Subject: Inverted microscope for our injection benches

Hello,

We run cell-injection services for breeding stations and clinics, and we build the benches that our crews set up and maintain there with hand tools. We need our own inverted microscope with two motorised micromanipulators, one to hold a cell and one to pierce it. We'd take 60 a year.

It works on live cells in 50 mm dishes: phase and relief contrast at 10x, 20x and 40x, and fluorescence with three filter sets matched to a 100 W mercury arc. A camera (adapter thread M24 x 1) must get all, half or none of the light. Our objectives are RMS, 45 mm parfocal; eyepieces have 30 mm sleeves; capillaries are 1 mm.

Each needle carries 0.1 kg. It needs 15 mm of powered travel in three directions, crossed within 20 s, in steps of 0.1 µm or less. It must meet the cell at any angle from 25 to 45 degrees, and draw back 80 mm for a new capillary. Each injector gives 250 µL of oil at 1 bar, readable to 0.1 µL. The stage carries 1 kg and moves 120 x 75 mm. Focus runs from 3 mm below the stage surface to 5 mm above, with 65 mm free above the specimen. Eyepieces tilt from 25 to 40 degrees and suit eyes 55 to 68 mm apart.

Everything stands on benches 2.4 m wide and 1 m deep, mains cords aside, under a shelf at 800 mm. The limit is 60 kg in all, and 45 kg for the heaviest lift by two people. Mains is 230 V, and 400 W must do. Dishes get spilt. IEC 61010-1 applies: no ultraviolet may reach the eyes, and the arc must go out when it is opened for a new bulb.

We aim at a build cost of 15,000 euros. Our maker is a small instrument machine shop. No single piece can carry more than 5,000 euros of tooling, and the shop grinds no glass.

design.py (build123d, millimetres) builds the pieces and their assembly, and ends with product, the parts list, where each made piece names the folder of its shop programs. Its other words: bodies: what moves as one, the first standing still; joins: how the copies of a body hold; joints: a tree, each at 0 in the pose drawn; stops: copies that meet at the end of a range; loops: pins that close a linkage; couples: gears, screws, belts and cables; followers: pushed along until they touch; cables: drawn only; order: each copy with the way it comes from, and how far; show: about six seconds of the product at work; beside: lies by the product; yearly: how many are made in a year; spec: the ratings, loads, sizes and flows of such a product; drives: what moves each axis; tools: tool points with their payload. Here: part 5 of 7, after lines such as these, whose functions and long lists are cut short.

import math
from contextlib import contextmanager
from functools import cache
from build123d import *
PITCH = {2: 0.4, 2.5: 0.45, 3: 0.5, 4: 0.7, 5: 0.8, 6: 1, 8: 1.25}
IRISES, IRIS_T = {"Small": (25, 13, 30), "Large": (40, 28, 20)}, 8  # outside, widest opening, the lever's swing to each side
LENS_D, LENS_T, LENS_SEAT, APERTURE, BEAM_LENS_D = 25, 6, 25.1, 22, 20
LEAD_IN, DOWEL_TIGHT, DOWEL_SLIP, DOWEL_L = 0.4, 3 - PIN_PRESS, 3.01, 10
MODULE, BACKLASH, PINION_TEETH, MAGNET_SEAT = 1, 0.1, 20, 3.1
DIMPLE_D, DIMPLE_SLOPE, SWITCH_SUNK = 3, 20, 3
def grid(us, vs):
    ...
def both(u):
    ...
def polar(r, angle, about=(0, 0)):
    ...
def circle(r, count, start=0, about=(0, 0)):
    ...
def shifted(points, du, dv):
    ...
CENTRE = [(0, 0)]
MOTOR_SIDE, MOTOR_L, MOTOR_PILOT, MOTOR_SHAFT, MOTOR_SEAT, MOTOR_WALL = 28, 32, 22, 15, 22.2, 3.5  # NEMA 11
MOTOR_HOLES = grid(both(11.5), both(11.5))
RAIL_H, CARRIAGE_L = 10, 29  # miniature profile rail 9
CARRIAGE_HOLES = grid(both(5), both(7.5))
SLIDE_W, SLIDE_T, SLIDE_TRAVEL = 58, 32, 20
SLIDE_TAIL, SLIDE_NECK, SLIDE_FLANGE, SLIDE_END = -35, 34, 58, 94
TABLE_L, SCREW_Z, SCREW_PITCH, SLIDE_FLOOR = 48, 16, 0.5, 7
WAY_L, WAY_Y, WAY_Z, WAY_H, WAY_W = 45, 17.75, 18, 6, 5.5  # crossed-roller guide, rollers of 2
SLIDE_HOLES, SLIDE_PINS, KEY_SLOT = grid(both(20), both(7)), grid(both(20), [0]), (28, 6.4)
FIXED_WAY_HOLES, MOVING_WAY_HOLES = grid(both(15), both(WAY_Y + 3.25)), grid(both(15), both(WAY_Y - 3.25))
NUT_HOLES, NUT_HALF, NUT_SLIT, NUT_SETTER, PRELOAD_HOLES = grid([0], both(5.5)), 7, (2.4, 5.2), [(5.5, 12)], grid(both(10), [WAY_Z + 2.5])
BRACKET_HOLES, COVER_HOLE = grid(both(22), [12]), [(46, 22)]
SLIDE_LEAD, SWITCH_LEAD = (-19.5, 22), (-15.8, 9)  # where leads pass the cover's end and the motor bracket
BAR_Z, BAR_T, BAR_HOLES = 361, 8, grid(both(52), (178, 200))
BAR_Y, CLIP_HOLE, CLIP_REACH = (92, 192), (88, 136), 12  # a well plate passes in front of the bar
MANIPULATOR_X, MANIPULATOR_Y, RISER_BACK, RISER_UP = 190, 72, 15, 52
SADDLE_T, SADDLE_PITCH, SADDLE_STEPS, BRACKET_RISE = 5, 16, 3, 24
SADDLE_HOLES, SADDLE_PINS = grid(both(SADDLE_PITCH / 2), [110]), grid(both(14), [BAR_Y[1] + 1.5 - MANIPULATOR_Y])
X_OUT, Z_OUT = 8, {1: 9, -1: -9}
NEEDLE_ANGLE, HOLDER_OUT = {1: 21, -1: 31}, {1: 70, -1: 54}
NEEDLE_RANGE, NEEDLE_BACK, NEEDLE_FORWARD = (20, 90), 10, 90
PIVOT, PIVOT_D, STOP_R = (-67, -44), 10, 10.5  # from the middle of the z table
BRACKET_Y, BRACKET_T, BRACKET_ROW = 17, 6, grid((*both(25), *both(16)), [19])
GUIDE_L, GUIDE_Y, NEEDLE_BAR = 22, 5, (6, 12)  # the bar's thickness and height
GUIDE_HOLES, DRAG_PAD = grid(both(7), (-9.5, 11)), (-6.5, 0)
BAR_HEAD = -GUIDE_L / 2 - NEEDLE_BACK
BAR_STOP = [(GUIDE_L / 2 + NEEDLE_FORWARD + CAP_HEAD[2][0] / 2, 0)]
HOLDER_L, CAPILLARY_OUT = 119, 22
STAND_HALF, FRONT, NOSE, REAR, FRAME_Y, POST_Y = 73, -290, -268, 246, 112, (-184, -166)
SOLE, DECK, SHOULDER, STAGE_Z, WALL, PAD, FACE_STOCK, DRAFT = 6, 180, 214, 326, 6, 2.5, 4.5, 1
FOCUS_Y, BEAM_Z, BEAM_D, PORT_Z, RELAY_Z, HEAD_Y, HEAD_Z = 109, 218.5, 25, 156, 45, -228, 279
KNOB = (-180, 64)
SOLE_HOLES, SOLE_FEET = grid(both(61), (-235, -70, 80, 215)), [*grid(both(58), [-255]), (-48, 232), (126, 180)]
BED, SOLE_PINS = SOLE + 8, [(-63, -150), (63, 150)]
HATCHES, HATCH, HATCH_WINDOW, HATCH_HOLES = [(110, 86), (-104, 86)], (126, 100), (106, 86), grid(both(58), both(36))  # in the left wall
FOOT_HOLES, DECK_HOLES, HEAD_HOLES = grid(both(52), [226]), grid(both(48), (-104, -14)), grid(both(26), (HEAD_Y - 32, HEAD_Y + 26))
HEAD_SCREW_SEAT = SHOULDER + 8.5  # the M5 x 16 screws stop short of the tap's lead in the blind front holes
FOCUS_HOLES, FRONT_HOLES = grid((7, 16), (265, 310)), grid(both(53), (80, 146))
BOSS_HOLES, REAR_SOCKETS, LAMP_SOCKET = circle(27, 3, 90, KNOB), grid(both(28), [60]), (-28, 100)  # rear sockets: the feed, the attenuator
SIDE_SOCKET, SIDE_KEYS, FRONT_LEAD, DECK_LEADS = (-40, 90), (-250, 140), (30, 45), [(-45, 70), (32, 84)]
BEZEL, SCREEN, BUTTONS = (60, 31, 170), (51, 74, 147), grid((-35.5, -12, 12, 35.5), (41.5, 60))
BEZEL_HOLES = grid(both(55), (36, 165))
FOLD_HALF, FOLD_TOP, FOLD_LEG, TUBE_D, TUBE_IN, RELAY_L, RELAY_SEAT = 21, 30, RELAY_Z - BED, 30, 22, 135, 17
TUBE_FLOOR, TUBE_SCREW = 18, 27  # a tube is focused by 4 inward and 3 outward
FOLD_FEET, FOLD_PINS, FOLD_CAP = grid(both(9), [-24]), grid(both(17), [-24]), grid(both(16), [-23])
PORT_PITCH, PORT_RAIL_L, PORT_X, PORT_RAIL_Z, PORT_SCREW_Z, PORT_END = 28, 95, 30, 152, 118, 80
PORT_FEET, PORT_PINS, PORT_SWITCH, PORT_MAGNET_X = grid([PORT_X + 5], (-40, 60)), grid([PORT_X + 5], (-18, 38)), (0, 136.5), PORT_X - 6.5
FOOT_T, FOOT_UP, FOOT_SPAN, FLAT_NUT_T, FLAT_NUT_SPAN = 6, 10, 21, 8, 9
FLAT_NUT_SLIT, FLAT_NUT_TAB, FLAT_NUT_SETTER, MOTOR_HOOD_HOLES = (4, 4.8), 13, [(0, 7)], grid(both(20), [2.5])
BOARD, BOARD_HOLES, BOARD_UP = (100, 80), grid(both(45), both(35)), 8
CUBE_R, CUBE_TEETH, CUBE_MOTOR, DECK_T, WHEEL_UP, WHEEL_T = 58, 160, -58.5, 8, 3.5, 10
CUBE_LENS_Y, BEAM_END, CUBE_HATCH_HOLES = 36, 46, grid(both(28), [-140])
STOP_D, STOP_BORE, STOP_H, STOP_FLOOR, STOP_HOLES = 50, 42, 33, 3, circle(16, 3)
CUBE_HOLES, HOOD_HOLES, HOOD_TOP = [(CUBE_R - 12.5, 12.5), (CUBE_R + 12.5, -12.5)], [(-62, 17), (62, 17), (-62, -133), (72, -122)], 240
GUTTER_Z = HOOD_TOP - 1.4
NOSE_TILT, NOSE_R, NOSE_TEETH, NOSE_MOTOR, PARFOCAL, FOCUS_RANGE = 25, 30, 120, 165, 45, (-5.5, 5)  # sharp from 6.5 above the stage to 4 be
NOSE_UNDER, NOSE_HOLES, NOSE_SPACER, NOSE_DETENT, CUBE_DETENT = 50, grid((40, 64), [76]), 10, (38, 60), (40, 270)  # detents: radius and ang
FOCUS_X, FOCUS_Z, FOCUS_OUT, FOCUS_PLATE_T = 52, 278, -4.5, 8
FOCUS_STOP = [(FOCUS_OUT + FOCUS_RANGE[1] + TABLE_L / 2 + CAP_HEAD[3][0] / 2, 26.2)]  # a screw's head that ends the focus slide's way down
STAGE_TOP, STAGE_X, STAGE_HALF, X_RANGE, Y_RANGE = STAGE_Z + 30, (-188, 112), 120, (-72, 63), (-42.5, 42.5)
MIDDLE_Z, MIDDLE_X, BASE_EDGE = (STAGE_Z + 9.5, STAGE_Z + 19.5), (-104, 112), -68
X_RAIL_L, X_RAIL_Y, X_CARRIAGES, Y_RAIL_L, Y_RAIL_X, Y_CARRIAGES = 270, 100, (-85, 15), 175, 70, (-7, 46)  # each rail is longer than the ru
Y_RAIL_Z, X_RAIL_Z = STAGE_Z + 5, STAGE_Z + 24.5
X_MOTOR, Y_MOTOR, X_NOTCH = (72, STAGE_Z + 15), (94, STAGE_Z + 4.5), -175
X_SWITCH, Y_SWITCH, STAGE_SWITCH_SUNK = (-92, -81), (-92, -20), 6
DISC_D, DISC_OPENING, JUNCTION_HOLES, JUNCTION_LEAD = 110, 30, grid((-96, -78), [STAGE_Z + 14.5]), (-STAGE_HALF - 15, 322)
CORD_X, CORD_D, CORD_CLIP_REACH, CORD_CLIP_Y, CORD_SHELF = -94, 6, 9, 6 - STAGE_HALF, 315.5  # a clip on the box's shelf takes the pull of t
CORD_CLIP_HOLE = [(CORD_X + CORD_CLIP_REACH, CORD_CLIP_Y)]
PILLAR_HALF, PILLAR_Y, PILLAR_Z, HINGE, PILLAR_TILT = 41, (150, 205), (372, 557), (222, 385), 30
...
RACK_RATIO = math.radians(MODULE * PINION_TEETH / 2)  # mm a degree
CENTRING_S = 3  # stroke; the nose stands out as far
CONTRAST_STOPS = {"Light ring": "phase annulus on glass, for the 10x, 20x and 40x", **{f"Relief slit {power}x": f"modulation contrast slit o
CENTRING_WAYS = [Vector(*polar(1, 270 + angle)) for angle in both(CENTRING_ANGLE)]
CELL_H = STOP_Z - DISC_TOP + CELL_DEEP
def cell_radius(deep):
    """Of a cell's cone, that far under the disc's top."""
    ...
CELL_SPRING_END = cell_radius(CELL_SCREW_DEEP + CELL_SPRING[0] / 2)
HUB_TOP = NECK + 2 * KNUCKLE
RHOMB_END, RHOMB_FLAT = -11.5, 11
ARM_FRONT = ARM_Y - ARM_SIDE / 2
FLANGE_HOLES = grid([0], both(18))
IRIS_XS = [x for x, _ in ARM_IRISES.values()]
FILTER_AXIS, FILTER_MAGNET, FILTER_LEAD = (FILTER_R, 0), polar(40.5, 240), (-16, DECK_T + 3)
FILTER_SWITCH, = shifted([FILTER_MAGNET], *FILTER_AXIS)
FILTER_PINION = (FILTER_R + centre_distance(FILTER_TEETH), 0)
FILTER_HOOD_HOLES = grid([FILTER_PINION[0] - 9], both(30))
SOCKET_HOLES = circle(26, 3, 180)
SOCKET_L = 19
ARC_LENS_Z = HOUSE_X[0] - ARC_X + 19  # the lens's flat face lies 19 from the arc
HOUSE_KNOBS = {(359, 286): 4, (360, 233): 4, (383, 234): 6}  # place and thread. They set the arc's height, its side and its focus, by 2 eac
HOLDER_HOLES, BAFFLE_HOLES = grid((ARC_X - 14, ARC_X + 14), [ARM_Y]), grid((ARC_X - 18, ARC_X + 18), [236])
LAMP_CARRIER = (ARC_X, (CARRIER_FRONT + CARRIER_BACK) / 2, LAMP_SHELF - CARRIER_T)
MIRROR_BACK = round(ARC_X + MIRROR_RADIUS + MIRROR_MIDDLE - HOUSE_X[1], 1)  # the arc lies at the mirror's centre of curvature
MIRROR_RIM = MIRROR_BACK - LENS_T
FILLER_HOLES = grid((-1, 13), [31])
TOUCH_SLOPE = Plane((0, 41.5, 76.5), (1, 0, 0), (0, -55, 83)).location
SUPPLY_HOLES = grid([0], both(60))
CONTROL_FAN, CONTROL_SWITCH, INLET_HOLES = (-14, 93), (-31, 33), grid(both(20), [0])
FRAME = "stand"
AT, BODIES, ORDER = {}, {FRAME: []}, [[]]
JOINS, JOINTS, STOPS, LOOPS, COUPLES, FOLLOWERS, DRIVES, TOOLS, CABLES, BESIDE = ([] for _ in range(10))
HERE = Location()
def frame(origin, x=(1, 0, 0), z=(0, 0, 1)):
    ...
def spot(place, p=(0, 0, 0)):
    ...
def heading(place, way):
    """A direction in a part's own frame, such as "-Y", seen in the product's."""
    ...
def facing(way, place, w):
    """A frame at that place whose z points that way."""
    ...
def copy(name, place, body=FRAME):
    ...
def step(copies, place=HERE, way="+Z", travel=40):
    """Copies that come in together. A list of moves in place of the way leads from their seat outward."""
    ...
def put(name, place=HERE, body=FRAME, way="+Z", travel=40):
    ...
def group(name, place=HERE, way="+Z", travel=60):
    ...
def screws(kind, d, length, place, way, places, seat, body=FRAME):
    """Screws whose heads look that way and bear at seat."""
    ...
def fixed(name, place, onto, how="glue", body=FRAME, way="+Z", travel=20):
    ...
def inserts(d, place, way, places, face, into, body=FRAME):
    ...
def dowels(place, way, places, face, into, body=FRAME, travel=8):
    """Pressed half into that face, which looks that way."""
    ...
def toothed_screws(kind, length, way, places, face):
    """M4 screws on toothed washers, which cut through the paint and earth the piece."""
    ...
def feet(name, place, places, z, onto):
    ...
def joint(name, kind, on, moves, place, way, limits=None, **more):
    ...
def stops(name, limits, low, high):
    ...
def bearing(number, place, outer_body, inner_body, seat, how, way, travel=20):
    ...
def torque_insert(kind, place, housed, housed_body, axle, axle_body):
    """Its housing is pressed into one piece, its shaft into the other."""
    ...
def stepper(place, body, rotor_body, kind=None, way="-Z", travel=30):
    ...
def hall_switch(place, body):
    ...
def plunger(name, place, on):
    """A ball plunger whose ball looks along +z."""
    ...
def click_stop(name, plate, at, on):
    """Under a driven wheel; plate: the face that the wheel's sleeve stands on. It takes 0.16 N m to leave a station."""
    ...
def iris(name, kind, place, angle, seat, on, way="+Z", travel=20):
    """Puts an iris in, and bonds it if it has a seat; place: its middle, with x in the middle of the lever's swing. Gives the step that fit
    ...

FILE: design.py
def slide(name, place, on, out, focus=False, screw_length=10):
    """One motorised slide, built and tested by itself, then dowelled and screwed to what carries it. out: how far its table stands toward the motor."""
    table, rotor = name + " table", name + " screw"
    moved, axle = place * Pos(out, 0, 0), place * frame((0, 0, SCREW_Z), (0, 0, 1), (1, 0, 0))
    with group(name + " slide", place, "+Z", 30):
        base = put("Slide base", place, on)
        dowels(place, "-Z", SLIDE_PINS, 0, base, on)
        for p in switch_places(focus):
            hall_switch(place * Pos(*p, SLIDE_FLOOR), on)
        bearing("F685", axle * Pos(0, 0, 24), on, rotor, base, "press", [(0, 0, -5), (30, 0, 0)])
        bearing("F685", axle * Pos(0, 0, SLIDE_NECK + 1) * Rot(180, 0, 0), on, rotor, base, "press", "-Z")
        screw = put("Lead screw", axle, rotor, travel=55)
        put("Lock nut", axle * Pos(0, 0, 19), rotor, [(0, 0, -44), (30, 0, 0)])
        with group(name + " nut", moved, [(-24.8 - out, 0, 0), (0, 0, 30)]):
            nut = put("Drive nut", moved, table)
            fixed("Magnet", moved * facing("-Y", (0, 12), -7), nut, body=table, travel=5)
            screws("Set", 3, 10, moved, "-X", NUT_SETTER, NUT_SLIT[1] - 10, table)
        put("Coupling", axle * Pos(0, 0, 36), rotor, travel=15)
        screws("Set", 3, 4, axle, "+X", [(0, 39)], 6.5, rotor)
        with group(name + " motor", place, "+X", 30):
            bracket = put("Motor bracket", place, on)
            fixed("Lead sleeve", place * facing("-X", SWITCH_LEAD, SLIDE_FLANGE), bracket, "press", on, "-Z", 10)
            motor = stepper(place * frame((SLIDE_FLANGE, 0, SCREW_Z), (0, 0, 1), (-1, 0, 0)), on, rotor)
            screws("Cap", 2.5, 6, place, "-X", shifted(MOTOR_HOLES, 0, SCREW_Z), SLIDE_FLANGE - MOTOR_WALL, on)
        screws("Cap", 3, 30, place, "+X", BRACKET_HOLES, SLIDE_FLANGE, on)
        screws("Set", 3, 4, axle, "+X", [(0, 49)], 6, rotor)
        for turn in (0, 180):
            way = Rot(0, 0, turn) * Pos(0, WAY_Y, WAY_Z + WAY_H / 2)
            pair = step([copy("Fixed way", place * way, on), copy("Moving way", moved * way, table)], place, travel=20)
        screws("Cap", 2, 8, place, "+Z", FIXED_WAY_HOLES, WAY_Z + 3.9, on)
        screws("Set", 3, 5, place, "+Y", PRELOAD_HOLES, WAY_Y + 0.25 + WAY_W + 5, on)
        top = put("Slide table", moved, table, travel=20)
        screws("Cap", 3, 8, moved, "+Z", MOVING_WAY_HOLES, SLIDE_T - 3.5, table)
        screws("Cap", 3, 10, moved, "+Z", NUT_HOLES, SLIDE_T - 3.5, table)
        fixed("Grommet", place * facing("+X", SLIDE_LEAD, SLIDE_END), put("Motor cover", place, on, "+X", 62), "press", on, travel=5)
        for side, way in ((-1, "-Y"), (1, "+Y")):
            screws("Button", 3, 8, place, way, COVER_HOLE, side * SLIDE_W / 2, on)
    screws("Cap", 3, screw_length, place, "+Z", SLIDE_HOLES, 3.5, on)
    ORDER[-1][-1]["travel"] = SLIDE_T + screw_length
    stop = focus and screws("Cap", 3, 6, place, "+Z", FOCUS_STOP, WAY_Z + WAY_H, on)[0]
    ends = FOCUS_RANGE if focus else (-SLIDE_TRAVEL / 2 - out, SLIDE_TRAVEL / 2 - out)
    joint(name, "slide", on, table, place * Pos(0, 0, WAY_Z + WAY_H / 2), "+X", ends)
    joint(rotor, "hinge", on, rotor, axle, "+Z")
    stops(name, ends, (pair[1], base), (top, stop or bracket))
    COUPLES.append({"follows": rotor, "drive": name, "ratio": -360 / SCREW_PITCH, "between": [screw, nut]})
    DRIVES.append({"joint": name, "by": motor, "rated": 60, "peak": 100, "speed": 2 if focus else 1})  # 0.03 N m on a 0.5 lead at 17 %
    return moved * Pos(0, 0, SLIDE_T), table


def manipulator(hand, side):
    saddle = Pos(side * MANIPULATOR_X, MANIPULATOR_Y, BAR_Z + BAR_T)
    with group(hand + " saddle", travel=20):
        plate = put("Saddle", saddle)
        for pin in step([copy("Dowel", saddle * Pos(*p, SADDLE_T - DOWEL_L)) for p in SADDLE_PINS], travel=12):
            JOINS.append([pin, plate, "press"])
    screws("Cap", 5, 12, saddle, "+Z", SADDLE_HOLES, SADDLE_T)
    clip = Pos(side * CLIP_HOLE[0], CLIP_HOLE[1], BAR_Z + BAR_T) * Rot(0, 0, 90 - side * 90)
    put("Cable clip", clip)
    screws("Button", 4, 8, clip, "+Z", CENTRE, 1.2)
    y_slide = saddle * frame((0, 0, SADDLE_T), (0, 1, 0))
    y_top, y_table = slide(hand + " y", y_slide, FRAME, 0, screw_length=8)
    riser = Pos(y_top.position)
    with group(hand + " riser", travel=20):
        dowels(riser, "-Z", SLIDE_PINS, 0, put("Riser", riser, y_table), y_table)
    screws("Cap", 3, 10, riser, "+Z", SLIDE_HOLES, 4.5, y_table)
    x_slide = riser * frame((0, RISER_BACK, RISER_UP), (side, 0, 0), (0, -1, 0))
    x_top, x_table = slide(hand + " x", x_slide, y_table, X_OUT)
    z_slide = frame(x_top.position, (0, 0, 1), (0, -1, 0))
    z_top, z_table = slide(hand + " z", z_slide, x_table, Z_OUT[side])
    place, swivel, carried, angle = Pos(z_top.position.X, 0, z_top.position.Z), f"{hand} swivel", f"{hand} needle", NEEDLE_ANGLE[side]
    pivot = place * Pos(side * PIVOT[0], 0, PIVOT[1]) * Rot(0, -side * angle, 0)
    along = pivot * Rot(0, 90 - side * 90, 0)
    tip = along * facing("+X", (0, 0), -HOLDER_OUT[side])
    with group(hand + " needle bracket", HERE, "-Y"):
        guide = put("Needle guide", pivot, swivel)
        pin = fixed("Dowel", pivot * facing("+Y", (0, -STOP_R), BRACKET_Y - 5), guide, "press", swivel)
        fixed("Drag pad", pivot * facing("-Y", DRAG_PAD, GUIDE_Y + NEEDLE_BAR[0] + 1.5), guide, body=swivel)
        bracket = put(f"{hand.title()} needle bracket", place * Pos(0, BRACKET_Y, 0), z_table, "+Y")
        washer = put("Clamp washer", pivot * facing("+Y", (0, 0), BRACKET_Y + BRACKET_T), swivel, travel=10)
        screws("Thumb", 4, 8, pivot, "+Y", CENTRE, BRACKET_Y + BRACKET_T + 1, swivel)
    screws("Cap", 3, 12, place, "-Y", SLIDE_HOLES, BRACKET_Y, z_table)
    with group(hand + " needle bar", HERE, "-Y"):
        bar = put("Needle bar", along, carried)
        stop, = screws("Cap", 2, 5, along, "-Y", BAR_STOP, GUIDE_Y + 0.03, carried)
        holder = put("Capillary holder", tip, carried, "-Z", HOLDER_L)
        screws("Thumb", 3, 6, along, "-Y", [(BAR_HEAD - 4, 0)], -8, carried)
        fixed("Capillary", tip, holder, "press", carried, "-Z", 30)  # the holder's cap squeezes a gasket onto it
    cap = put("Guide cap", pivot, swivel, [(0, -0.5, 0), (0, 0, 40)])
    screws("Cap", 2, 6, pivot, "-Y", GUIDE_HOLES, GUIDE_Y - 2, swivel)
    clamp, = screws("Thumb", 3, 14, pivot, "+Z", [(0, GUIDE_Y + NEEDLE_BAR[0] / 2)], NEEDLE_BAR[1] / 2 - 0.03 + 14, swivel)
    tilt, feed = [a - angle for a in NEEDLE_RANGE], (-NEEDLE_BACK, NEEDLE_FORWARD)
    raised = {hand + " z": SLIDE_TRAVEL / 2 - Z_OUT[side]}
    joint(hand + " angle", "hinge", z_table, swivel, place * Pos(side * PIVOT[0], BRACKET_Y + BRACKET_T / 2, PIVOT[1]), (0, -side, 0), tilt, holds_by=[washer, bracket], after={**raised, hand + " feed": feed[0], "stage x": -40})
    joint(hand + " feed", "slide", swivel, carried, along * Pos(0, GUIDE_Y + NEEDLE_BAR[0] / 2, 0), "-X", feed, holds_by=[clamp, bar], after={**raised, hand + " angle": tilt[0], "condenser knobs": KNOBS_AT_WORK})
    stops(hand + " angle", tilt, (pin, bracket), (pin, bracket))
    stops(hand + " feed", feed, (bar, cap), (stop, cap))
    TOOLS.append({"on": holder, "at": spot(tip, (0, 0, -CAPILLARY_OUT)), "payload_kg": 0.1})
    return y_slide, x_slide, z_slide, tip


def screw_drive(name, place, on, nut_place, nut_body, kind, edge, speed, hood=False):
    """A screw motor on its foot and its nut. place: the motor's flange; edge: the travel that takes the screw out of the nut."""
    rotor = name + " screw"
    nut = put("Flat nut", nut_place, nut_body, travel=15)
    screws("Cap", 3, 10, nut_place, "+Z", grid(both(FLAT_NUT_SPAN), [0]), FLAT_NUT_SLIT[0] - 0.2, nut_body)
    screws("Cap", 2, 5, nut_place, "+Z", FLAT_NUT_SETTER, FLAT_NUT_T - 2, nut_body)
    with group(name + " motor", place, "-Z", edge):
        put("Motor foot", place, on)
        motor = stepper(place, on, rotor, kind, travel=LONG_SCREW + 10)
        screws("Cap", 2.5, 6, place, "+Z", MOTOR_HOLES, 3.5, on)
    screws("Cap", 3, 12, place, "-Z", grid(both(FOOT_SPAN), [FOOT_UP]), 0, on)
    if hood:
        put("Stage motor hood", place, on, "-Y", 45)
        screws("Cap", 3, 8, place, "-Z", MOTOR_HOOD_HOLES, -3, on)
    joint(rotor, "hinge", on, rotor, place, "+Z")
    DRIVES.append({"joint": name, "by": motor, "rated": 45, "peak": 80, "speed": speed})  # 0.03 N m on a 0.8 lead at 20 %
    return motor[1], nut


def rail(name, length, place, body, blocks, blocks_body):
    parts = step([copy(f"{name} rail", place, body), *[copy(f"{name} carriage", place * Pos(x, 0, 0), blocks_body) for x in blocks]], place, travel=15)
    screws("Cap", 3, 6, place, "+Z", rail_screws(length, blocks), 3, body)
    return parts[1:]


@contextmanager
def wheel(name, piece, place, on, under=0, spacer=0, travel=20):
    """A wheel on two bearings and a sleeve. place: the face that the sleeve stands on."""
    put("Long hub sleeve" if spacer else "Hub sleeve", place, on, travel=20)
    with group(name, place, "+Z", travel + spacer):
        disc = put(piece, place * Pos(0, 0, WHEEL_UP - under), name)
        bearing("688", place * Pos(0, 0, WHEEL_UP + 5 + spacer), name, on, disc, "glue", "-Z", 20 + spacer)
        if spacer:
            put("Hub spacer", place * Pos(0, 0, WHEEL_UP + 5), on, "-Z", 20)
        bearing("688", place * Pos(0, 0, WHEEL_UP), name, on, disc, "glue", "-Z")
        yield disc
    put("Washer M5", place * Pos(0, 0, WHEEL_UP + 10 + spacer), on, travel=20)
    screws("Button", 5, 20 + spacer, place, "+Z", CENTRE, WHEEL_UP + 11 + spacer, on)
    joint(name, "hinge", on, name, place * Pos(0, 0, WHEEL_UP + 5), "+Z")


def pinion_motor(name, plate, at, angle, on, screwed=MOTOR_HOLES):
    """A stepper under a plate, with its pinion. plate: the plate's top; angle: where the pinion lies, seen from the wheel."""
    rotor, flange = name + " motor", plate * Pos(*at, -MOTOR_WALL)
    turn = flange * Rot(0, 0, angle + 180 + 180 / PINION_TEETH)
    with group(rotor, flange, "-Z", 20):
        motor = step([copy("Stepper", flange, on), copy("Rotor", turn, rotor)])
        pinion = put("Pinion", turn * Pos(0, 0, 3), rotor, travel=15)
        screws("Set", 3, 4, turn, "+X", [(0, 5.5)], 6, rotor)
    screws("Cap", 2.5, 6, flange, "+Z", screwed, MOTOR_WALL, on)
    joint(rotor, "hinge", on, rotor, flange, "+Z")
    return motor, pinion


def geared(name, teeth, disc, motor, pinion, speed):
    ratio = teeth / PINION_TEETH
    COUPLES.append({"follows": name + " motor", "drive": name, "ratio": -ratio, "between": [pinion, disc]})
    DRIVES.append({"joint": name, "by": motor, "rated": round(0.027 * ratio, 2), "peak": round(0.054 * ratio, 2), "speed": speed})


def fold(name, place, tube_way, glass, body=FRAME, way="+Z"):
    """A fold block with its mirror, and a tube in one of its seats. A collector lens lies at the tube's far end."""
    with group(name, place, way, 30):
        holder = put("Fold block", place, body)
        fixed("Mirror", place * Rot(45, 0, 0), holder, body=body, way="-Z")
        start = TUBE_FLOOR if glass == "Collector" else TUBE_IN
        seat = place * facing(tube_way, (0, 0), start if tube_way == "+Z" else -start)
        with group(name + " tube", seat, "+Z", 15):
            end = seat * Pos(0, 0, RELAY_L) * Rot(180, 0, 0) if glass == "Collector" else seat
            fixed(glass + " lens", end * Pos(0, 0, RELAY_SEAT) * Rot(180, 0, 0), put("Relay tube", end, body), body=body, travel=RELAY_SEAT + 4)
        screws("Set", 3, 6, place, "+X", [(0, TUBE_SCREW) if tube_way == "+Z" else (-TUBE_SCREW, 0)], FOLD_HALF - 0.02, body)


def board(place, floor):
    step([copy("Board post", place * Pos(*p, floor)) for p in BOARD_HOLES], place, travel=10)
    put("Driver board", place * Pos(0, 0, floor + BOARD_UP), travel=15)
    screws("Cap", 3, 6, place, "+Z", BOARD_HOLES, floor + BOARD_UP + 1.6)


def encoder(name, place):
    step([copy("Encoder", place), copy("Encoder shaft", place, name)], place, "-Z", 22)
    joint(name, "hinge", FRAME, name, place, "+Z")


def base_unit():
    """The sole plate with the light path and the port selector."""
    sole = put("Sole plate")
    dowels(HERE, "+Z", under_folds(FOLD_PINS) + PORT_PINS, BED, sole)
    fold("lower fold", Pos(0, 0, RELAY_Z), "-Y", "Transfer")
    fold("upper fold", Pos(0, HEAD_Y, RELAY_Z) * Rot(0, 0, 180), "+Z", "Relay")
    with group("port selector", travel=30):
        put("Port wall")
        track = frame((PORT_X, 0, PORT_RAIL_Z), (0, 1, 0), (-1, 0, 0))
        block_, = rail("Port", PORT_RAIL_L, track, FRAME, [0], "port")
        ends = screws("Cap", 3, 6, HERE, "-X", PORT_STOPS, PORT_X)
        hall_switch(facing("-X", PORT_SWITCH, PORT_X), FRAME)
        with group("prism carrier", way="-X"):
            carrier = put("Prism carrier", HERE, "port")
            fixed("Magnet", facing("+X", PORT_SWITCH, PORT_MAGNET_X - 2), carrier, body="port")
        screws("Cap", 3, 5, HERE, "-X", shifted(CARRIAGE_HOLES, 0, PORT_RAIL_Z), PORT_X - RAIL_H - 2.5, "port")
        for name, y in zip(PORT_PRISMS, (-PORT_PITCH, 0, PORT_PITCH)):
            fixed(name, Pos(0, y, PORT_Z - 12.5), carrier, body="port")
        motor = frame((PORT_SCREW_X, PORT_END + FOOT_T, PORT_SCREW_Z), (0, 0, -1), (0, -1, 0))
        screw, nut = screw_drive("port", motor, FRAME, frame((PORT_SCREW_X, PORT_LUG, PORT_SCREW_Z), (0, 0, -1), (0, 1, 0)), "port", "Short", 110, 16)
    joint("port", "slide", FRAME, "port", track * Pos(0, 0, RAIL_H), "+X", both(PORT_PITCH))
    stops("port", both(PORT_PITCH), (block_, ends[0]), (block_, ends[1]))
    COUPLES.append({"follows": "port screw", "drive": "port", "ratio": 360 / PITCH[5], "between": [screw, nut]})
    screws("Button", 4, 20, HERE, "-Z", under_folds(FOLD_FEET) + PORT_FEET, SOLE - 3)
    feet("Stand foot", HERE, SOLE_FEET, SOLE - 3, sole)


def front_and_sides(stand):
    inserts(3, HERE, "-Y", BEZEL_HOLES, FRONT + 4, put("Front cover", way="-Y"))
    screws("Cap", 4, 16, HERE, "-Y", FRONT_HOLES, FRONT + 14)
    with group("front panel", way="-Y"):
        bezel = put("Bezel")
        fixed("Display", HERE, bezel, way="+Y")
        step([copy("Button", facing("-Y", p, FRONT - 0.5)) for p in BUTTONS], HERE, "-Y", 20)
    screws("Cap", 3, 8, HERE, "-Y", BEZEL_HOLES, FRONT + 2)
    boss = frame((STAND_HALF, *KNOB), (0, 1, 0), (1, 0, 0))
    with group("knob boss", boss):
        put("Knob boss", boss)
        encoder("right knob", boss * Pos(0, 0, 15))
    screws("Cap", 4, 12, HERE, "+X", BOSS_HOLES, STAND_HALF + 6)
    for name, place in (("right knob", boss * Pos(0, 0, 22.5)), ("left knob", facing("-X", KNOB, -STAND_HALF - 1.5))):
        put("Focus knob", place, name)
        screws("Set", 4, 20, place, "+X", [(0, 7)], 21.5, name)
    for side, way in ((1, "+X"), (-1, "-X")):
        fixed("Side keys", facing(way, SIDE_KEYS, side * STAND_HALF), stand)
    put("Side plug", facing("-X", SIDE_SOCKET, -STAND_HALF))
    for name, p in zip(("Rear plug", "Attenuator plug", "Lamp plug"), (*REAR_SOCKETS, LAMP_SOCKET)):
        put(name, facing("+Y", p, REAR - 0.3), travel=20)
    put("Port neck", facing("-X", (0, PORT_Z), -STAND_HALF))
    with group("camera port", way="-X"):
        elbow = put("Port elbow")
        fixed("Rod mirror", Pos(PORT_FOLD, 0, PORT_Z), elbow, travel=50)
        put("Port cap", Pos(PORT_FOLD, 0, 187))
    screws("Set", 4, 12, HERE, "-Z", [(-STAND_HALF - 15, 0)], PORT_Z - 14.98 - 12)


HATCH_PLACES = [frame((-STAND_HALF, *at), (0, 0, 1), (1, 0, 0)) for at in HATCHES]


def board_hatches():
    """They go on last: every lead in the stand is long enough to be plugged in with its hatch held 100 outside."""
    for name, place in zip(("rear", "front"), HATCH_PLACES):
        with group(name + " hatch", place, "-Z", 40):
            put("Board hatch", place)
            board(place, 0)
        screws("Button", 3, 8, place, "-Z", HATCH_HOLES, -3)


def cube_turret():
    top = Pos(0, 0, DECK + DECK_T)
    with group("turret deck"):
        deck = put("Turret deck")
        fixed("Tube lens", top * Pos(0, 0, -LENS_T), deck)
        motor, pinion = pinion_motor("cubes", top, CUBE_PINION, CUBE_MOTOR, FRAME)
        hall_switch(top * Pos(*CUBE_SWITCH, -SWITCH_SUNK), FRAME)
        ball = click_stop("cube ball", top, polar(*CUBE_DETENT, CUBE_AXIS), FRAME)
    screws("Cap", 4, 10, HERE, "+Z", DECK_HOLES, DECK + DECK_T - 4.5)
    axis = top * Pos(*CUBE_AXIS, 0)
    with wheel("cubes", "Cube disc", axis, FRAME) as disc:
        fixed("Magnet", axis * Pos(*CUBE_MAGNET, WHEEL_UP), disc, body="cubes")
        for angle in (90, 135, 180):
            place = axis * Pos(0, 0, WHEEL_UP) * Rot(0, 0, angle)
            put("Filter cube", place * Pos(0, 0, WHEEL_T), "cubes")
            screws("Cap", 3, 35, place, "+Z", CUBE_HOLES, WHEEL_T + 30.5, "cubes")
    hub = axis * Pos(0, 0, WHEEL_UP + WHEEL_T)
    put("Beam stop", hub, "cubes")
    screws("Cap", 3, 10, hub, "+Z", STOP_HOLES, STOP_FLOOR, "cubes")
    geared("cubes", CUBE_TEETH, disc, motor, pinion, 90)
    FOLLOWERS.append({"joint": "cube ball", "between": [ball, disc], "toward": -1})
    with group("turret hood", travel=55):
        hood = put("Turret hood")
        inserts(3, HERE, "+Z", CUBE_HATCH_HOLES, HOOD_TOP, hood)
        fixed("Window", Pos(0, 0, HOOD_TOP - 2), hood)
        fixed("Cube lens", facing("+Y", (0, BEAM_Z), CUBE_LENS_Y), hood, travel=30)
    screws("Cap", 3, 10, HERE, "+Z", HOOD_HOLES, DECK + DECK_T + 4)
    for plug in step([copy("Well plug", Pos(*p, GUTTER_Z)) for p in HOOD_HOLES], travel=10):
        JOINS.append([plug, hood, "press"])
    put("Cube hatch", travel=20)
    screws("Button", 3, 6, HERE, "+Z", CUBE_HATCH_HOLES, HOOD_TOP + 2)


def focus_and_nosepiece():
    with group("focus unit", way=[(0, -8, 0), (0, 0, 150)]):
        put("Focus plate")
        _, table = slide("focus", frame((FOCUS_X, FOCUS_Y - FOCUS_PLATE_T, FOCUS_Z), (0, 0, -1), (0, -1, 0)), FRAME, FOCUS_OUT, True)
        put("Focus arm", HERE, table, "-Y")
        screws("Cap", 3, 12, HERE, "-Y", shifted(SLIDE_HOLES, FOCUS_X, FOCUS_Z - FOCUS_OUT), FOCUS_FACE - 6, table)
    screws("Cap", 4, 12, HERE, "-Y", FOCUS_HOLES, FOCUS_Y - FOCUS_PLATE_T + 4.5)
    top = NOSEPIECE * Pos(0, 0, NOSE_PLATE[1])
    with group("nosepiece unit", NOSEPIECE, travel=100):
        put("Nose plate", NOSEPIECE, table)
        motor, pinion = pinion_motor("nosepiece", top, NOSE_PINION, NOSE_MOTOR, table, MOTOR_HOLES[2:])
        hall_switch(top * Pos(*NOSE_SWITCH, -SWITCH_SUNK), table)
        ball = click_stop("nosepiece ball", top, polar(*NOSE_DETENT), table)
        with wheel("nosepiece", "Nosepiece", top, table, NOSE_UNDER, NOSE_SPACER) as disc:
            fixed("Magnet", NOSEPIECE * Pos(*NOSE_SWITCH, NOSE_UNDER), disc, body="nosepiece")
        put("Pinion guard", NOSEPIECE, table, travel=20)
        screws("Cap", 2.5, 10, top, "+Z", shifted(MOTOR_HOLES[:2], *NOSE_PINION), 4, table)
        for k, name in enumerate(OBJECTIVES):
            put(name, NOSEPIECE * objective_place(k), "nosepiece", travel=10)
    screws("Cap", 4, 12, NOSEPIECE, "+Z", NOSE_HOLES, NOSE_PLATE[1] - 4.5, table)
    geared("nosepiece", NOSE_TEETH, disc, motor, pinion, 90)
    FOLLOWERS.append({"joint": "nosepiece ball", "between": [ball, disc], "toward": -1})


def stage():
    base = put("Stage base")
    for p in Y_MAGNETS:
        fixed("Magnet", Pos(*p, MIDDLE_Z[0] - 2.5), base)
    y_blocks = [rail("Stage y", Y_RAIL_L, frame((x, Y_RAIL_MID, Y_RAIL_Z), (0, 1, 0)), FRAME, [y - Y_RAIL_MID for y in Y_CARRIAGES], "stage middle") for x in both(Y_RAIL_X)]
    with group("middle plate", travel=40):
        put("Stage middle", HERE, "stage middle")
        hall_switch(facing("+Z", X_SWITCH, MIDDLE_Z[1] - STAGE_SWITCH_SUNK), "stage middle")
        hall_switch(facing("-Z", Y_SWITCH, MIDDLE_Z[0] + STAGE_SWITCH_SUNK), "stage middle")
    screws("Button", 3, 5, HERE, "+Z", Y_BLOCK_HOLES, MIDDLE_Z[1] - 2, "stage middle")
    with group("top plate", travel=30):
        top = put("Stage top", HERE, "stage top")
        for p in X_MAGNETS:
            fixed("Magnet", facing("-Z", p, MIDDLE_Z[1] + 2.5), top, body="stage top")
        x_blocks = [rail("Stage x", X_RAIL_L, frame((X_RAIL_MID, y, X_RAIL_Z), z=(0, 0, -1)), "stage top", [x - X_RAIL_MID for x in X_CARRIAGES], "stage middle") for y in both(X_RAIL_Y)]
    screws("Button", 3, 5, HERE, "-Z", X_BLOCK_HOLES, MIDDLE_Z[0] + 2.5, "stage middle")
    motor = frame((X_NOTCH - FOOT_T, *X_MOTOR), (0, 1, 0), (1, 0, 0))
    screw, nut = screw_drive("stage x", motor, "stage top", frame((MIDDLE_X[0], *X_MOTOR), (0, 1, 0), (-1, 0, 0)), "stage middle", "Long", 160, 16, True)
    COUPLES.append({"follows": "stage x screw", "drive": "stage x", "ratio": 360 / PITCH[5], "between": [screw, nut]})
    motor = frame((Y_MOTOR[0], -STAGE_HALF - FOOT_T, Y_MOTOR[1]), (-1, 0, 0), (0, 1, 0))
    screw, nut = screw_drive("stage y", motor, "stage middle", frame((Y_MOTOR[0], BASE_EDGE, Y_MOTOR[1]), (-1, 0, 0), (0, -1, 0)), FRAME, "Short", 110, 16, True)
    COUPLES.append({"follows": "stage y screw", "drive": "stage y", "ratio": 360 / PITCH[5], "between": [screw, nut]})
    with group("junction box", way="-Y", travel=20):
        box = put("Junction box", HERE, "stage middle")
        inserts(3, HERE, "+Z", CORD_CLIP_HOLE, CORD_SHELF, box, "stage middle")
        fixed("Terminal block", HERE, box, body="stage middle", way="+Y", travel=45)
        clip = Pos(*CORD_CLIP_HOLE[0], CORD_SHELF) * Rot(0, 0, 180)
        put("Cord clip", clip, "stage middle", travel=10)
        screws("Button", 3, 5, clip, "+Z", CENTRE, 1.2, "stage middle")
    screws("Cap", 3, 8, HERE, "-Y", JUNCTION_HOLES, -STAGE_HALF - 4, "stage middle")
    joint("stage y", "slide", FRAME, "stage middle", Pos(Y_RAIL_X, Y_RAIL_MID, Y_RAIL_Z + 4), "+Y", Y_RANGE)
    joint("stage x", "slide", "stage middle", "stage top", Pos(X_RAIL_MID, X_RAIL_Y, X_RAIL_Z - 4), "+X", X_RANGE)
    stops("stage y", Y_RANGE, (y_blocks[0][0], base), (y_blocks[0][1], base))
    stops("stage x", X_RANGE, (x_blocks[0][1], top), (x_blocks[0][0], top))
    disc = fixed("Stage disc", Pos(0, 0, STAGE_TOP), top, "rests", "stage top")
    fixed("Dish", Pos(0, 0, STAGE_TOP), disc, "rests", "stage top")
    TOOLS.append({"on": disc, "at": [0, 0, STAGE_TOP], "payload_kg": 1})


def stop_cell(name, place, body):
    """place: the middle of the pocket's floor, with x toward the disc's rim."""
    level = CELL_DEEP - CELL_SCREW_DEEP
    put("Cell spring", place * facing("+X", (0, level), -CELL_SPRING_END - CELL_SPRING[2]), body, travel=60)
    with group(name + " cell", place, [(1, 0, 0), (0, 0, 12)]):
        fixed(name, place * Pos(0, 0, CELL_H - STOP_GLASS[1]), put("Ring cell", place, body), body=body, travel=5)
    for turn in both(CELL_ANGLE):
        screws("Set", 3, 12, place * Rot(0, 0, turn), "+X", [(0, level)], cell_radius(CELL_SCREW_DEEP + 0.38 * 3) + 12, body)

def condenser():
    y, z = CONDENSER_SHAFT
    slider = put("Condenser slider", HERE, "condenser")
    with group("condenser carrier", way="-Y"):
        carrier = put("Condenser carrier", HERE, "condenser")
        dowels(HERE, "+Z", [RING_KEY], RING_LEDGE, carrier, "condenser", 30)
        screws("Button", 4, 6, HERE, "-Y", CARRIER_FACE_SCREW, -61, "condenser")
        ring = put("Condenser ring", HERE, "condenser")
        nose = facing("-Y", (0, CENTRING_Z), RING_FLANGE / 2 + CENTRING_S - PLUNGER_IN)
        _, pin = step([copy("Centring body", nose, "condenser"), copy("Centring pin", nose * Pos(0, 0, -PLUNGER_IN), "centring pin")], nose, "-Z", 100)
        joint("centring pin", "slide", "condenser", "centring pin", nose, "-Z", (-PLUNGER_IN, CENTRING_S - PLUNGER_IN))
        FOLLOWERS.append({"joint": "centring pin", "between": [pin, ring], "toward": -1})
        for way in CENTRING_WAYS:
            screws("Thumb", 3, 45, frame((0, 0, CENTRING_Z), (0, 0, 1), way), "+Z", CENTRE, RING_FLANGE / 2 + 45, "condenser")
    screws("Cap", 4, 16, HERE, "+Y", CARRIER_HOLES, SLIDER_Y + 8, "condenser")
    step([copy("Gib", Pos(x, DOVETAIL_Y, sum(SLIDER_Z) / 2), "condenser") for x in both(GIB_X)], HERE, "+Y", 15)
    shaft = frame((0, y, z), (0, 1, 0), (1, 0, 0))
    pinion = put("Pinion", shaft * Pos(0, 0, -8.5), "condenser knobs", "+X", 30)
    put("Condenser shaft", shaft, "condenser knobs", travel=110)
    screws("Set", 3, 4, shaft, "+X", [(0, -6)], 6.5, "condenser knobs")
    for way, side in (("-X", -1), ("+X", 1)):
        end = facing(way, CONDENSER_SHAFT, side * PILLAR_HALF)
        washer = put("Wave washer 5", end, "condenser knobs", travel=30)
        put("Condenser knob", end * Pos(0, 0, 0.55), "condenser knobs", travel=30)
        screws("Set", 4, 5, end, "+X", [(0, 12.55)], 7.5, "condenser knobs")
    with group("condenser body", way="-Z", travel=25):
        shell = put("Condenser body", HERE, "condenser")
        iris("aperture iris", "Large", frame((0, 0, APERTURE_Z), (0, -1, 0)), 0, shell, "condenser", "-Z", 45)(45)
        ceiling = frame((*DRUM_AXIS, DRUM_CEILING), z=(0, 0, -1))
        with wheel("condenser turret", "Condenser disc", ceiling, "condenser", travel=40) as disc:
            for angle, name in zip(CELL_STATIONS, CONTRAST_STOPS):
                stop_cell(name, ceiling * Rot(0, 0, angle) * Pos(RING_R, 0, WHEEL_UP + CELL_DEEP) * Rot(180, 0, 0), "condenser turret")
        ball = plunger("detent ball", ceiling * Pos(*polar(DETENT_R, -DETENT_ANGLE), WHEEL_UP - 0.2), "condenser")
        JOINTS[-2]["holds_by"] = [ball, disc]
        FOLLOWERS.append({"joint": "detent ball", "between": [ball, disc], "toward": -1})
        with group("condenser floor", way="-Z"):
            put("Condenser floor", HERE, "condenser")
            nose = put("Condenser nose", Pos(0, 0, DRUM_Z[0] - 4), "condenser", "-Z")
            screws("Button", 3, 10, HERE, "+Z", CONDENSER_NOSE_HOLES, DRUM_Z[0], "condenser")
            fixed("Condenser lens", Pos(0, 0, CONDENSER_LENS_Z), nose, body="condenser", travel=40)
        screws("Button", 3, 10, HERE, "-Z", DRUM_HOLES, DRUM_Z[0] - 4, "condenser")
    screws("Cap", 3, 25, HERE, "+Z", RING_HOLES, RING_TOP, "condenser")
    joint("condenser knobs", "hinge", "condenser", "condenser knobs", shaft, "+Z", [-v / RACK_RATIO for v in CONDENSER_RANGE[::-1]], holds_by=[washer, slider], after={"right z": -10})
    return slider, pinion


def pillar(foot):
    with group("pillar", way="+Z", travel=40):
        column = put("Pillar", HERE, "pillar")
        put("Pillar lid", HERE, "pillar", "+Y")
        screws("Button", 3, 8, HERE, "+Y", LID_HOLES, PILLAR_Y[1] + 2, "pillar")
        put("Cable eye", frame((-PILLAR_HALF, PILLAR_Y[0] + 14, 531), (0, 1, 0), (-1, 0, 0)), "pillar")
        put("Condenser guide", HERE, "pillar", "-Y")
        places = grid(both(14), GUIDE_HOLES_Z)
        screws("Cap", 4, 16, HERE, "-Y", places[1:], DOVETAIL_Y + 5, "pillar")
        stop, = screws("Cap", 4, 20, HERE, "-Y", places[:1], DOVETAIL_Y, "pillar")
        rack = put("Rack", HERE, "pillar", "-Y")
        screws("Button", 3, 6, HERE, "-Y", RACK_HOLES, DOVETAIL_Y + 5.5, "pillar")
        with group("condenser", travel=150):
            slider, pinion = condenser()
        screws("Set", 4, 25, HERE, "-Y", GIB_HOLES, DOVETAIL_Y - GIB[2] - 25, "condenser")
        lock, = screws("Thumb", 3, 30, HERE, "-Y", LOCK_HOLE, DOVETAIL_Y - GIB[2] - 30, "condenser")
        with group("lamp arm", travel=30):
            arm = put("Lamp arm", HERE, "pillar")
            fold("lamp fold", Pos(0, 0, LAMP_Z) * Rot(180, 0, 0), "-Y", "Collector", "pillar", "-Z")
            screws("Cap", 4, 12, HERE, "-Z", [(x, -y) for x, y in FOLD_CAP], PILLAR_Z[1] + 4.5, "pillar")
            for glass, under in (("Diffuser", 1.5), ("Field lens", 3.5)):
                fixed(glass, facing("-Z", (0, 0), PILLAR_Z[1] + ARM_T - under), arm, body="pillar")
            ring = put("Field stop", HERE, "pillar", "-Z")
            screws("Cap", 3, 12, HERE, "-Z", FIELD_HOLES, FIELD_Z, "pillar")
            iris("field iris", "Small", frame((0, 0, FIELD_Z), (0, -1, 0)), 0, ring, "pillar", "-Z")(40)
        screws("Cap", 5, 12, HERE, "+Z", ARM_HOLES, PILLAR_Z[1] + ARM_T - 5.5, "pillar")
        back = PILLAR_Y[1]
        with group("lamp", way="+Y"):
            fixed("Grommet", facing("+Y", (0, LAMP_Z + 22), back + 4), put("Lamp plate", Pos(0, back, 0), "pillar"), "press", "pillar")
            put("Lamp", facing("-Y", (0, LAMP_Z), back), "pillar")
            screws("Button", 3, 5, HERE, "-Y", LED_HOLES, back - 1.6, "pillar")
            put("Heat sink", Pos(0, back + 4, 0), "pillar", "+Y")
            screws("Button", 3, 10, HERE, "-Y", SINK_HOLES, back, "pillar")
            fixed("Grommet", facing("+Y", (0, LAMP_Z + 22), back + 6 + LAMP_L), put("Lamp back", Pos(0, back + 4 + LAMP_L, 0), "pillar", "+Y"), "press", "pillar")
            screws("Button", 3, 8, HERE, "+Y", SINK_HOLES, back + 6 + LAMP_L, "pillar")
        screws("Cap", 4, 12, HERE, "+Y", LAMP_HOLES, back + 4, "pillar")
        put("Lamp shroud", HERE, "pillar", "-Y", 260)
        for side, way in ((-1, "-X"), (1, "+X")):
            screws("Button", 3, 8, HERE, way, SHROUD_HOLES, side * 48, "pillar")
    for side, way in ((-1, "-X"), (1, "+X")):  # 12 N m of friction against the 3.5 with which the tilted pillar would fall forward
        friction = torque_insert("Pillar", facing(way, HINGE, side * 20.5), column, "pillar", foot, FRAME)
    joint("pillar", "hinge", FRAME, "pillar", Pos(0, *HINGE), "-X", (0, PILLAR_TILT), holds_by=friction)
    stops("pillar", (0, PILLAR_TILT), (column, foot), (column, foot))
    joint("condenser", "slide", "pillar", "condenser", Pos(0, DOVETAIL_Y + 4, CONDENSER_SHAFT[1]), "+Z", CONDENSER_RANGE, holds_by=[lock, "Gib-2"], after={"right z": -10})
    stops("condenser", CONDENSER_RANGE, (slider, stop), (slider, arm))
    COUPLES.append({"follows": "condenser", "drive": "condenser knobs", "ratio": -RACK_RATIO, "between": [rack, pinion]})


def viewing_head():
    sight = Pos(0, HEAD_Y, HEAD_Z) * Rot(90 - VIEW_ANGLE, 0, 0)
    base = put("Head base")
    screws("Cap", 5, 16, HERE, "+Z", HEAD_HOLES, HEAD_SCREW_SEAT)
    fixed("Transfer lens", Pos(0, HEAD_Y, HEAD_FLOOR - 8), base)
    with group("binocular", travel=70):
        drum = put("Head drum", sight, "head")
        slant = sight * Rot(MIRROR_TILT, 0, 0)
        with group("head mirror", sight, "-Z"):
            cradle = put("Mirror cradle", slant, "head mirror")
            fixed("Mirror", slant, cradle, body="head mirror")
        fixed("Mirror pin", sight * facing("+X", MIRROR_PIN, -HEAD_HALF), cradle, "press", "head mirror", travel=80)
        rod = put("Head rod", facing("+X", HEAD_ROD, -48), travel=100)
        eyes = []
        for hand, side in (("left", -1), ("right", 1)):
            body, swung, middle = f"{hand} eye", sight * Rot(0, 0, -side * EYE_SWING), RHOMB_Z[side > 0]
            arm = swung * Rot(0, 0, 90 - side * 90) * Pos(EYE_ARM, 0, 0)
            with group(hand + " shell", sight, travel=80):
                shell = put(f"{hand.title()} prism shell", swung, body)
                pin = fixed("Stop pin", swung * facing("-Z", polar(SWING_PIN[0], 90 - side * (90 - SWING_PIN[1])), NECK + 6.5), shell, "press", body, travel=10)
                fixed("Plain rhomb" if side > 0 else "Splitter rhomb", arm * Pos(-EYE_ARM, 0, middle), shell, body=body, way="+X", travel=80)
                screws("Set", 3, 6, swung, "+Y", [(side * (EYE_ARM + 14.5), middle)], RHOMB_FLAT + 6, body)
                if side < 0:
                    fixed("Path glass", arm * Pos(0, 0, middle + RHOMB_D / 2 + 1), shell, body=body, travel=50)
            eyes.append((body, side, shell, pin, arm))
        washer = put("Wave washer 16", sight * Pos(0, 0, HUB_TOP + 0.05), "head", travel=80)
        put("Binocular bridge", sight, "head", travel=30)
        dowels(sight, "+Y", BRIDGE_PINS, NECK_HALF, drum, "head", 16)
        screws("Cap", 4, 10, sight, "+Y", BRIDGE_HOLES, NECK_HALF + 5, "head")
        for body, side, shell, pin, arm in eyes:
            step([copy("Eyepiece", arm * Pos(0, 0, BODY_END), body), copy("Eye lens", arm * Pos(0, 0, BODY_END + 43), body)], arm)
            screws("Set", 3, 8, arm, "+X", [(0, BODY_END - SLEEVE_L / 2)], 23, body)
            limits = [a - EYE_SWING for a in SWING_RANGE]
            joint(body, "hinge", "head", body, sight * Pos(0, 0, NECK - 10 if side < 0 else HUB_TOP + 8), (0, 0, -side), limits, holds_by=[washer, eyes[1][2]])
            stops(body, limits, (pin, drum), (pin, drum))
        for side, way in ((-1, "-X"), (1, "+X")):
            cheek = put("Head cheek", Pos(side * (HEAD_HALF + 0.05) - CHEEK_T * (side < 0), 0, 0), way=way)
            JOINS.append([rod, cheek, "glue"])
            friction = torque_insert("Head", facing(way, (HEAD_Y, HEAD_Z), side * (HEAD_HALF + 0.3)), cheek, FRAME, drum, "head")
        put("Shield", way="+Y")
        screws("Button", 3, 8, HERE, "+Y", SHIELD_HOLES, SHIELD_Y + 3)
    for side, way in ((-1, "-X"), (1, "+X")):
        screws("Cap", 4, 16, HERE, way, CHEEK_HOLES, side * (HEAD_HALF + 0.05 + CHEEK_T))
    put("Head hood", travel=80)
    screws("Cap", 3, 10, HERE, "+Z", HEAD_HOOD_HOLES, HEAD_FLOOR + 4)
    ORDER[-1][-1]["travel"] = 80
    for hand, side, way in (("Left", -1, "-X"), ("Right", 1, "+X")):
        put(f"{hand} cheek cover", way=way)
        screws("Cap", 4, 16, HERE, way, CHEEK_COVER_HOLES, side * 56)
    limits = [a - VIEW_ANGLE for a in VIEW_RANGE]
    joint("head", "hinge", FRAME, "head", Pos(0, HEAD_Y, HEAD_Z), "-X", limits, holds_by=friction)  # 3 N m of friction against the 1.6 with which the binocular would sink
    stops("head", limits, (drum, rod), (drum, rod))
    joint("head mirror", "hinge", "head", "head mirror", sight * Pos(0, *MIRROR_PIN), "+X", [a / 2 for a in limits])
    LOOPS.append({"between": ["head mirror", FRAME], "at": [0, *HEAD_ROD], "axis": [1, 0, 0], "type": "slot", "along": heading(slant, (0, *polar(1, 180 - LINK_APART / 2)))})


def retainer(face):
    """face: the rim of the glass, with z toward the mouth."""
    put("Lens washer", face, travel=10)
    put("Retaining ring", face * Pos(0, 0, LENS_WASHER_T), travel=10)


def fluorescence_arm():
    arm, case = Pos(0, ARM_Y, BEAM_Z), frame((ATTENUATOR_X, ARM_Y, BEAM_Z), (0, 0, 1), (1, 0, 0))
    with group("fluorescence arm", way="+Y", travel=180):
        put("Arm tube", arm)
        flange = frame((0, ARM_FRONT, BEAM_Z), (1, 0, 0), (0, -1, 0))
        with group("beam tube", flange):
            tube = put("Beam tube", flange)
            for seat in (Pos(0, 0, BEAM_SEAT) * Rot(180, 0, 0), Pos(0, 0, ARM_FRONT - BEAM_END - BEAM_SEAT)):
                fixed("Beam lens", flange * seat, tube, travel=BEAM_SEAT + 4)
        screws("Button", 3, 8, flange, "+Z", FLANGE_HOLES, 4)
        with group("arm cap", way="-X"):
            end = frame((ARM_X[0], ARM_Y, BEAM_Z), (0, -1, 0), (1, 0, 0))
            cap = put("Arm cap", end)
            fixed("Rod mirror", end * Pos(0, 0, -ARM_X[0]), cap)
        screws("Set", 4, 5, arm, "+Z", [(ARM_X[0] + 6, 0)], ARM_SIDE / 2 - 0.1)
        with group("iris block", way="+X", travel=110):
            cell = put("Iris block", arm)
            fixed("Arm lens", arm * facing("-X", (0, 0), ARM_LENS_X), cell)
            levers = [iris(f"arc {name} iris", "Small", arm * frame((x, 0, 0), (0, -1, 0), (1, 0, 0)), angle, None, FRAME, travel=50) for name, (x, angle) in ARM_IRISES.items()]
            r = IRISES["Small"][0] / 2
            tip = math.sqrt(r ** 2 - (IRIS_SCREW_Y + 0.38 * 3) ** 2)
            screws("Set", 3, 6, arm, "+Y", grid(IRIS_XS, [0]), r + 6)
            for side, way in ((-1, "-Z"), (1, "+Z")):
                screws("Set", 3, 6, arm, way, grid(IRIS_XS, [IRIS_SCREW_Y]), side * (tip + 6))
        screws("Button", 4, 10, arm, "+Y", IRIS_BLOCK_HOLES, ARM_SIDE / 2)
        for lever in levers:
            lever(25)
        screws("Set", 4, 12, arm, "-Z", [(POST_X, 0)], -ARM_SIDE / 2 - 8.5)
        post = put("Arm post", arm * Pos(POST_X, 0, -ARM_SIDE / 2), way="-Z")
        feet("Pad", Pos(POST_X, ARM_Y, 0), CENTRE, 2, post)
        with group("attenuator", case, travel=35):
            fixed("Lead sleeve", case * facing("-X", FILTER_LEAD, -27), put("Attenuator case", case), "press", travel=10)
            with group("arm collar", case, "-Z"):
                collar = put("Arm collar", case * Rot(180, 0, 0))
                fixed("Arm lens", case * Pos(0, 0, -7), collar)
            screws("Cap", 4, 12, case, "+Z", COLLAR_HOLES, 3.5)
            floor = case * Pos(0, 0, DECK_T)
            motor, pinion = pinion_motor("attenuator", floor, FILTER_PINION, 0, FRAME)
            hall_switch(floor * Pos(*FILTER_SWITCH, -SWITCH_SUNK), FRAME)
            with wheel("attenuator", "Filter wheel", floor * Pos(*FILTER_AXIS, 0), FRAME) as disc:
                fixed("Magnet", floor * Pos(*FILTER_AXIS, WHEEL_UP) * Pos(*FILTER_MAGNET, 0), disc, body="attenuator")
                for name, p in zip(("Shutter disc", "Filter", "Filter"), circle(FILTER_R, 6, 0, FILTER_AXIS)):
                    fixed(name, floor * Pos(*p, WHEEL_UP + WHEEL_T - 3), disc, body="attenuator")
            put("Attenuator hood", case, way="-Z")
            screws("Cap", 3, 10, case, "-Z", FILTER_HOOD_HOLES, -4)
            lid = case * Pos(0, 0, ATTENUATOR_T)
            with group("attenuator lid", case):
                put("Attenuator lid", lid)
                dowels(lid, "+Z", [(-SOCKET_PIN_R, 0)], SOCKET_L + 6.5, put("Lamp socket", lid * Pos(0, 0, 2)))
                screws("Button", 3, 8, lid, "-Z", SOCKET_HOLES, 0)
            screws("Button", 3, 8, lid, "+Z", ATTENUATOR_HOLES, 2)
        screws("Button", 4, 12, arm, "+Y", [(ARM_X[1] - x, 0) for x in ARM_SEAT_HOLES], ARM_SIDE / 2)
    screws("Set", 4, 8, HERE, "-X", [(FOCUS_Y - FOCUS_PLATE_T / 2, BEAM_Z)], -BEAM_D / 2 + 0.03 - 8)
    geared("attenuator", FILTER_TEETH, disc, motor, pinion, 180)
    with group("lamp house", way="+X"):
        put("Lamp house")
        put("Cord gland", facing("+Y", HOUSE_GLAND, HOUSE_BACK))
        screws("Button", 4, 12, HERE, "+Y", [HOUSE_STUD], HOUSE_BACK)
        earth_lugs(facing("-Y", HOUSE_STUD, HOUSE_BACK - HOUSE_WALL) * Rot(0, 0, 180))
        spigot, cell = (frame((x, ARM_Y, BEAM_Z), (0, side, 0), (side, 0, 0)) for x, side in zip(HOUSE_X, both(1)))
        with group("lamp spigot", spigot):
            put("Lamp spigot", spigot)
            put("Arc lens", spigot * Pos(0, 0, ARC_LENS_Z), way="-Z", travel=20)
            retainer(spigot * facing("-Z", (0, 0), ARC_LENS_Z))
        with group("mirror cell", cell):
            put("Mirror cell", cell)
            with group("mirror holder", cell, "-Z", 25):
                put("Mirror holder", cell)
                put("Rear mirror", cell * facing("-Z", (0, 0), MIRROR_BACK), travel=20)
                retainer(cell * facing("-Z", (0, 0), MIRROR_RIM))
            screws("Set", 3, 10, cell, "+Z", MIRROR_PUSH, MIRROR_FLANGE[1] + 10)
            screws("Cap", 4, 12, cell, "+Z", CENTRE, MIRROR_CELL_L - 4)
        for place in (spigot, cell):
            screws("Cap", 4, 12, place, "+Z", LAMP_RING, 7)
        with group("lamp carrier", way="-Z", travel=140):
            put("Lamp carrier", Pos(LAMP_CARRIER))
            put("Lamp holder", Pos(ARC_X, ARM_Y, LAMP_SHELF))
            screws("Button", 4, 8, HERE, "-Z", HOLDER_HOLES, LAMP_SHELF - CARRIER_T)
        for place, d in sorted(HOUSE_KNOBS.items(), key=lambda knob: knob[0][1]):
            step([copy("Lamp spring", facing("+Y", place, HOUSE_FRONT + HOUSE_WALL))], travel=70)
            screws("Thumb", d, 20, HERE, "-Y", [place], HOUSE_FRONT)
        with group("house floor", way="-Z"):
            put("House floor")
            put("Interlock switch", Pos(*INTERLOCK, HOUSE_Z[0]))
            screws("Button", 3, 14, Pos(*INTERLOCK, HOUSE_Z[0]), "+Z", INTERLOCK_HOLES, INTERLOCK_SIZE[2])
        toothed_screws("Button", 12, "-Z", HOUSE_HOLES, HOUSE_Z[0] - 3)
        with group("chimney"):
            put("Chimney")
            put("Light baffle", way="-Z")
            screws("Button", 3, 8, HERE, "-Z", BAFFLE_HOLES, HOUSE_Z[1] - 2)
        toothed_screws("Cap", 12, "+Z", HOUSE_HOLES, HOUSE_Z[1] + 3)
        screws("Button", 3, 5, HERE, "-Y", HOUSE_SCREWS, HOUSE_FRONT)
        put("Arc lamp", Pos(ARC_X, ARM_Y, BEAM_Z), way=[(0, 0, 19), (0, 70, 0)])
        put("Lamp cap", Pos(ARC_X, ARM_Y, LAMP_CAP_Z[0]), way=[(0, 0, 11), (0, 70, 0)])
        for z, cap in zip((BULB_SCREW_Z, LAMP_CAP_Z[0] + 5), BULB_CAPS):
            screws("Thumb", 3, 6, HERE, "+Y", [(ARC_X, z)], ARM_Y + cap / 2 + 6)
            ORDER[-1][-1]["travel"] = 70
        with group("lamp door", way="+Y", travel=20):
            fixed("Door pin", facing("-Y", DOOR_PIN, HOUSE_BACK + 2), put("Lamp door"), "press", way="-Z", travel=14)
        toothed_screws("Button", 8, "+Y", DOOR_HOLES, HOUSE_BACK + 2)
    put("Clamp lever", lid * frame((SOCKET_GROOVE / 2, 0, 2 + SOCKET_L), (0, 0, 1), (1, 0, 0)))
    for angle in SOCKET_SCREWS:
        screws("Set", 4, 12, lid * Rot(0, 0, angle), "+X", [(0, 2 + SOCKET_L)], SOCKET_GROOVE / 2 + 12)


INLETS, EARTHS = [], []


@contextmanager
def desk_unit(name, at):
    """Stands on the bench by itself."""
    before = sum(BODIES.values(), [])
    with group(name, travel=250):
        yield Pos(*at, 0)
    BESIDE.extend(c for c in sum(BODIES.values(), []) if c not in before and c.startswith(("Pad", "Case foot")))


def injector(hand, at):
    with desk_unit(hand + " injector", at) as place:
        body, axis = hand + " injector", place * facing("+Y", (0, INJECTOR_Z), 0)
        feet("Pad", place, grid(both(12), (-20, 74)), 2, put("Injector base", place))
        put("Injector index", place, way="-X")
        screws("Button", 3, 10, place, "-X", INDEX_HOLES, INDEX_X[0])
        put("Injector sleeve", axis, way="-Z", travel=45)
        screws("Cap", 2, 8, axis, "-Z", SLEEVE_SETTER, 0)
        screws("Thumb", 4, 14, place, "+X", [(27, INJECTOR_Z)], 22)
        put("Seal gland", axis * Pos(0, 0, 46), travel=15)
        with group(hand + " barrel", axis):
            fixed("Plunger seal", axis * Pos(0, 0, 49), put("Injector barrel", axis), "press", way="-Z")
            put("Tube fitting", axis * Pos(0, 0, 98), travel=10)
        with group(hand + " spindle", axis, "-Z", 80):
            fixed("Plunger", axis * Pos(0, 0, 17), put("Injector spindle", axis, body), body=body)
        put("Injector knob", axis, body, "-Z")
        screws("Set", 4, 12, axis, "+X", [(0, -28)], 15, body)
    # It works over the front 38 mm, 76 turns; further back the spindle comes out for filling.
    joint(body, "screw", FRAME, body, axis, "+Z", [mm / INJECTOR_PITCH * 360 for mm in (-SPINDLE_END - 1, INJECTOR_STROKE / 2)], pitch=INJECTOR_PITCH, comes_out=True)


def joystick(hand, at):
    with desk_unit(hand + " joystick", at) as place:
        top, body = place * Pos(0, 0, JOYSTICK_CASE[2]), hand + " joystick"
        case = put("Joystick case", place)
        inserts(3, place, "-Z", JOYSTICK_HOLES, 7.5, case)
        fixed("Grommet", place * facing("+Y", JOYSTICK_LEAD, JOYSTICK_CASE[1] / 2), case, "press")
        step([copy("Joystick base", top), copy("Joystick stick", top, body)])
        put("Panel nut M22", top * facing("-Z", (0, 0), -3), travel=30)
        floor = put("Joystick floor", place, way="-Z")
        screws("Cap", 3, 8, place, "-Z", JOYSTICK_HOLES, 5.2)
        feet("Pad", place, grid(both(24), both(28)), 2, floor)
    joint(body, "ball", FRAME, body, top * Pos(0, 0, 3), "+Z", {"tilt": [-15, 15], "lean": [-15, 15], "turn": [-20, 20]}, holds_by="hand")


def filler():
    with desk_unit("filling stand", FILLER) as place:
        feet("Pad", place, grid((-13, 37), (-27, 37)), 2, put("Filler base", place))
        put("Oil cup", place * Pos(4, -4, 22))
        put("Filler column", place)
        screws("Cap", 4, 20, place, "-Z", FILLER_HOLES + [(4, -4)], 12)
        put("Syringe", place * Pos(4, -4, 82), travel=100)
        screws("Set", 4, 8, place, "-Y", [(4, 150)], -20.5)


def touch_panel():
    with desk_unit("touch panel", TOUCH) as place:
        case = put("Touch case", place)
        inserts(3, place, "-Z", TOUCH_HOLES, 7.5, case)
        fixed("Grommet", place * facing("+Y", TOUCH_LEAD, 113), case, "press")
        fixed("Touch screen", place * TOUCH_SLOPE, case)
        side = place * facing("+X", (62, 52), 90.5)
        encoder("touch dial", side)
        put("Panel nut M7", side * Pos(0, 0, 4), travel=20)
        put("Touch dial", side * Pos(0, 0, 7.5), "touch dial")
        screws("Set", 4, 20, side, "+X", [(0, 14.5)], 21.5, "touch dial")
        floor = put("Touch floor", place, way="-Z")
        screws("Cap", 3, 8, place, "-Z", TOUCH_HOLES, 5.2)
        feet("Pad", place, grid(both(70), (24, 98)), 2, floor)


def power_supply(place, at):
    put("Power supply", place * Pos(*at, CASE_Z + SHEET_T))
    screws("Button", 4, 6, place, "-Z", shifted(SUPPLY_HOLES, *at), CASE_Z)


def mains_inlet(place):
    inlet = put("Mains inlet", place)
    screws("Button", 3, 8, place, "+Z", INLET_HOLES, 3)
    fixed("Cord connector", place, inlet, "press")  # its sprung contacts hold it
    INLETS.append(place)


def clinch_nuts(place, way, places, face, into):
    for nut in step([copy("Clinch nut", place * facing(way, p, face)) for p in places], place, way, 6):
        JOINS.append([nut, into, "press"])


def tray_nuts(place, places, half, tray):
    for side, way in ((-1, "+X"), (1, "-X")):
        clinch_nuts(place, way, places, side * (half - SHEET_T), tray)


def earth_lugs(place, onward=()):
    """place: on the inner face, which is left bare there. The first lug, along +x, has a nut of its own; those that lead onward lie on that nut, at these angles."""
    lugs = [place * Pos(0, 0, 0.5), *[place * Pos(0, 0, 4.45 + 0.75 * k) * Rot(0, 0, angle) for k, angle in enumerate(onward)]]
    put("Toothed washer", place, travel=14)
    for layer in filter(None, (lugs[:1], lugs[1:])):
        for lug in layer:
            put("Earth lug", lug, travel=14)
        put("Nut M4", layer[-1] * Pos(0, 0, 0.75), travel=14)
    EARTHS.append(lugs)


def earth_stud(place, thick, into, onward=()):
    fixed("Earth stud", place * Pos(0, 0, -thick), into, "press", way="-Z", travel=14)
    earth_lugs(place, onward)
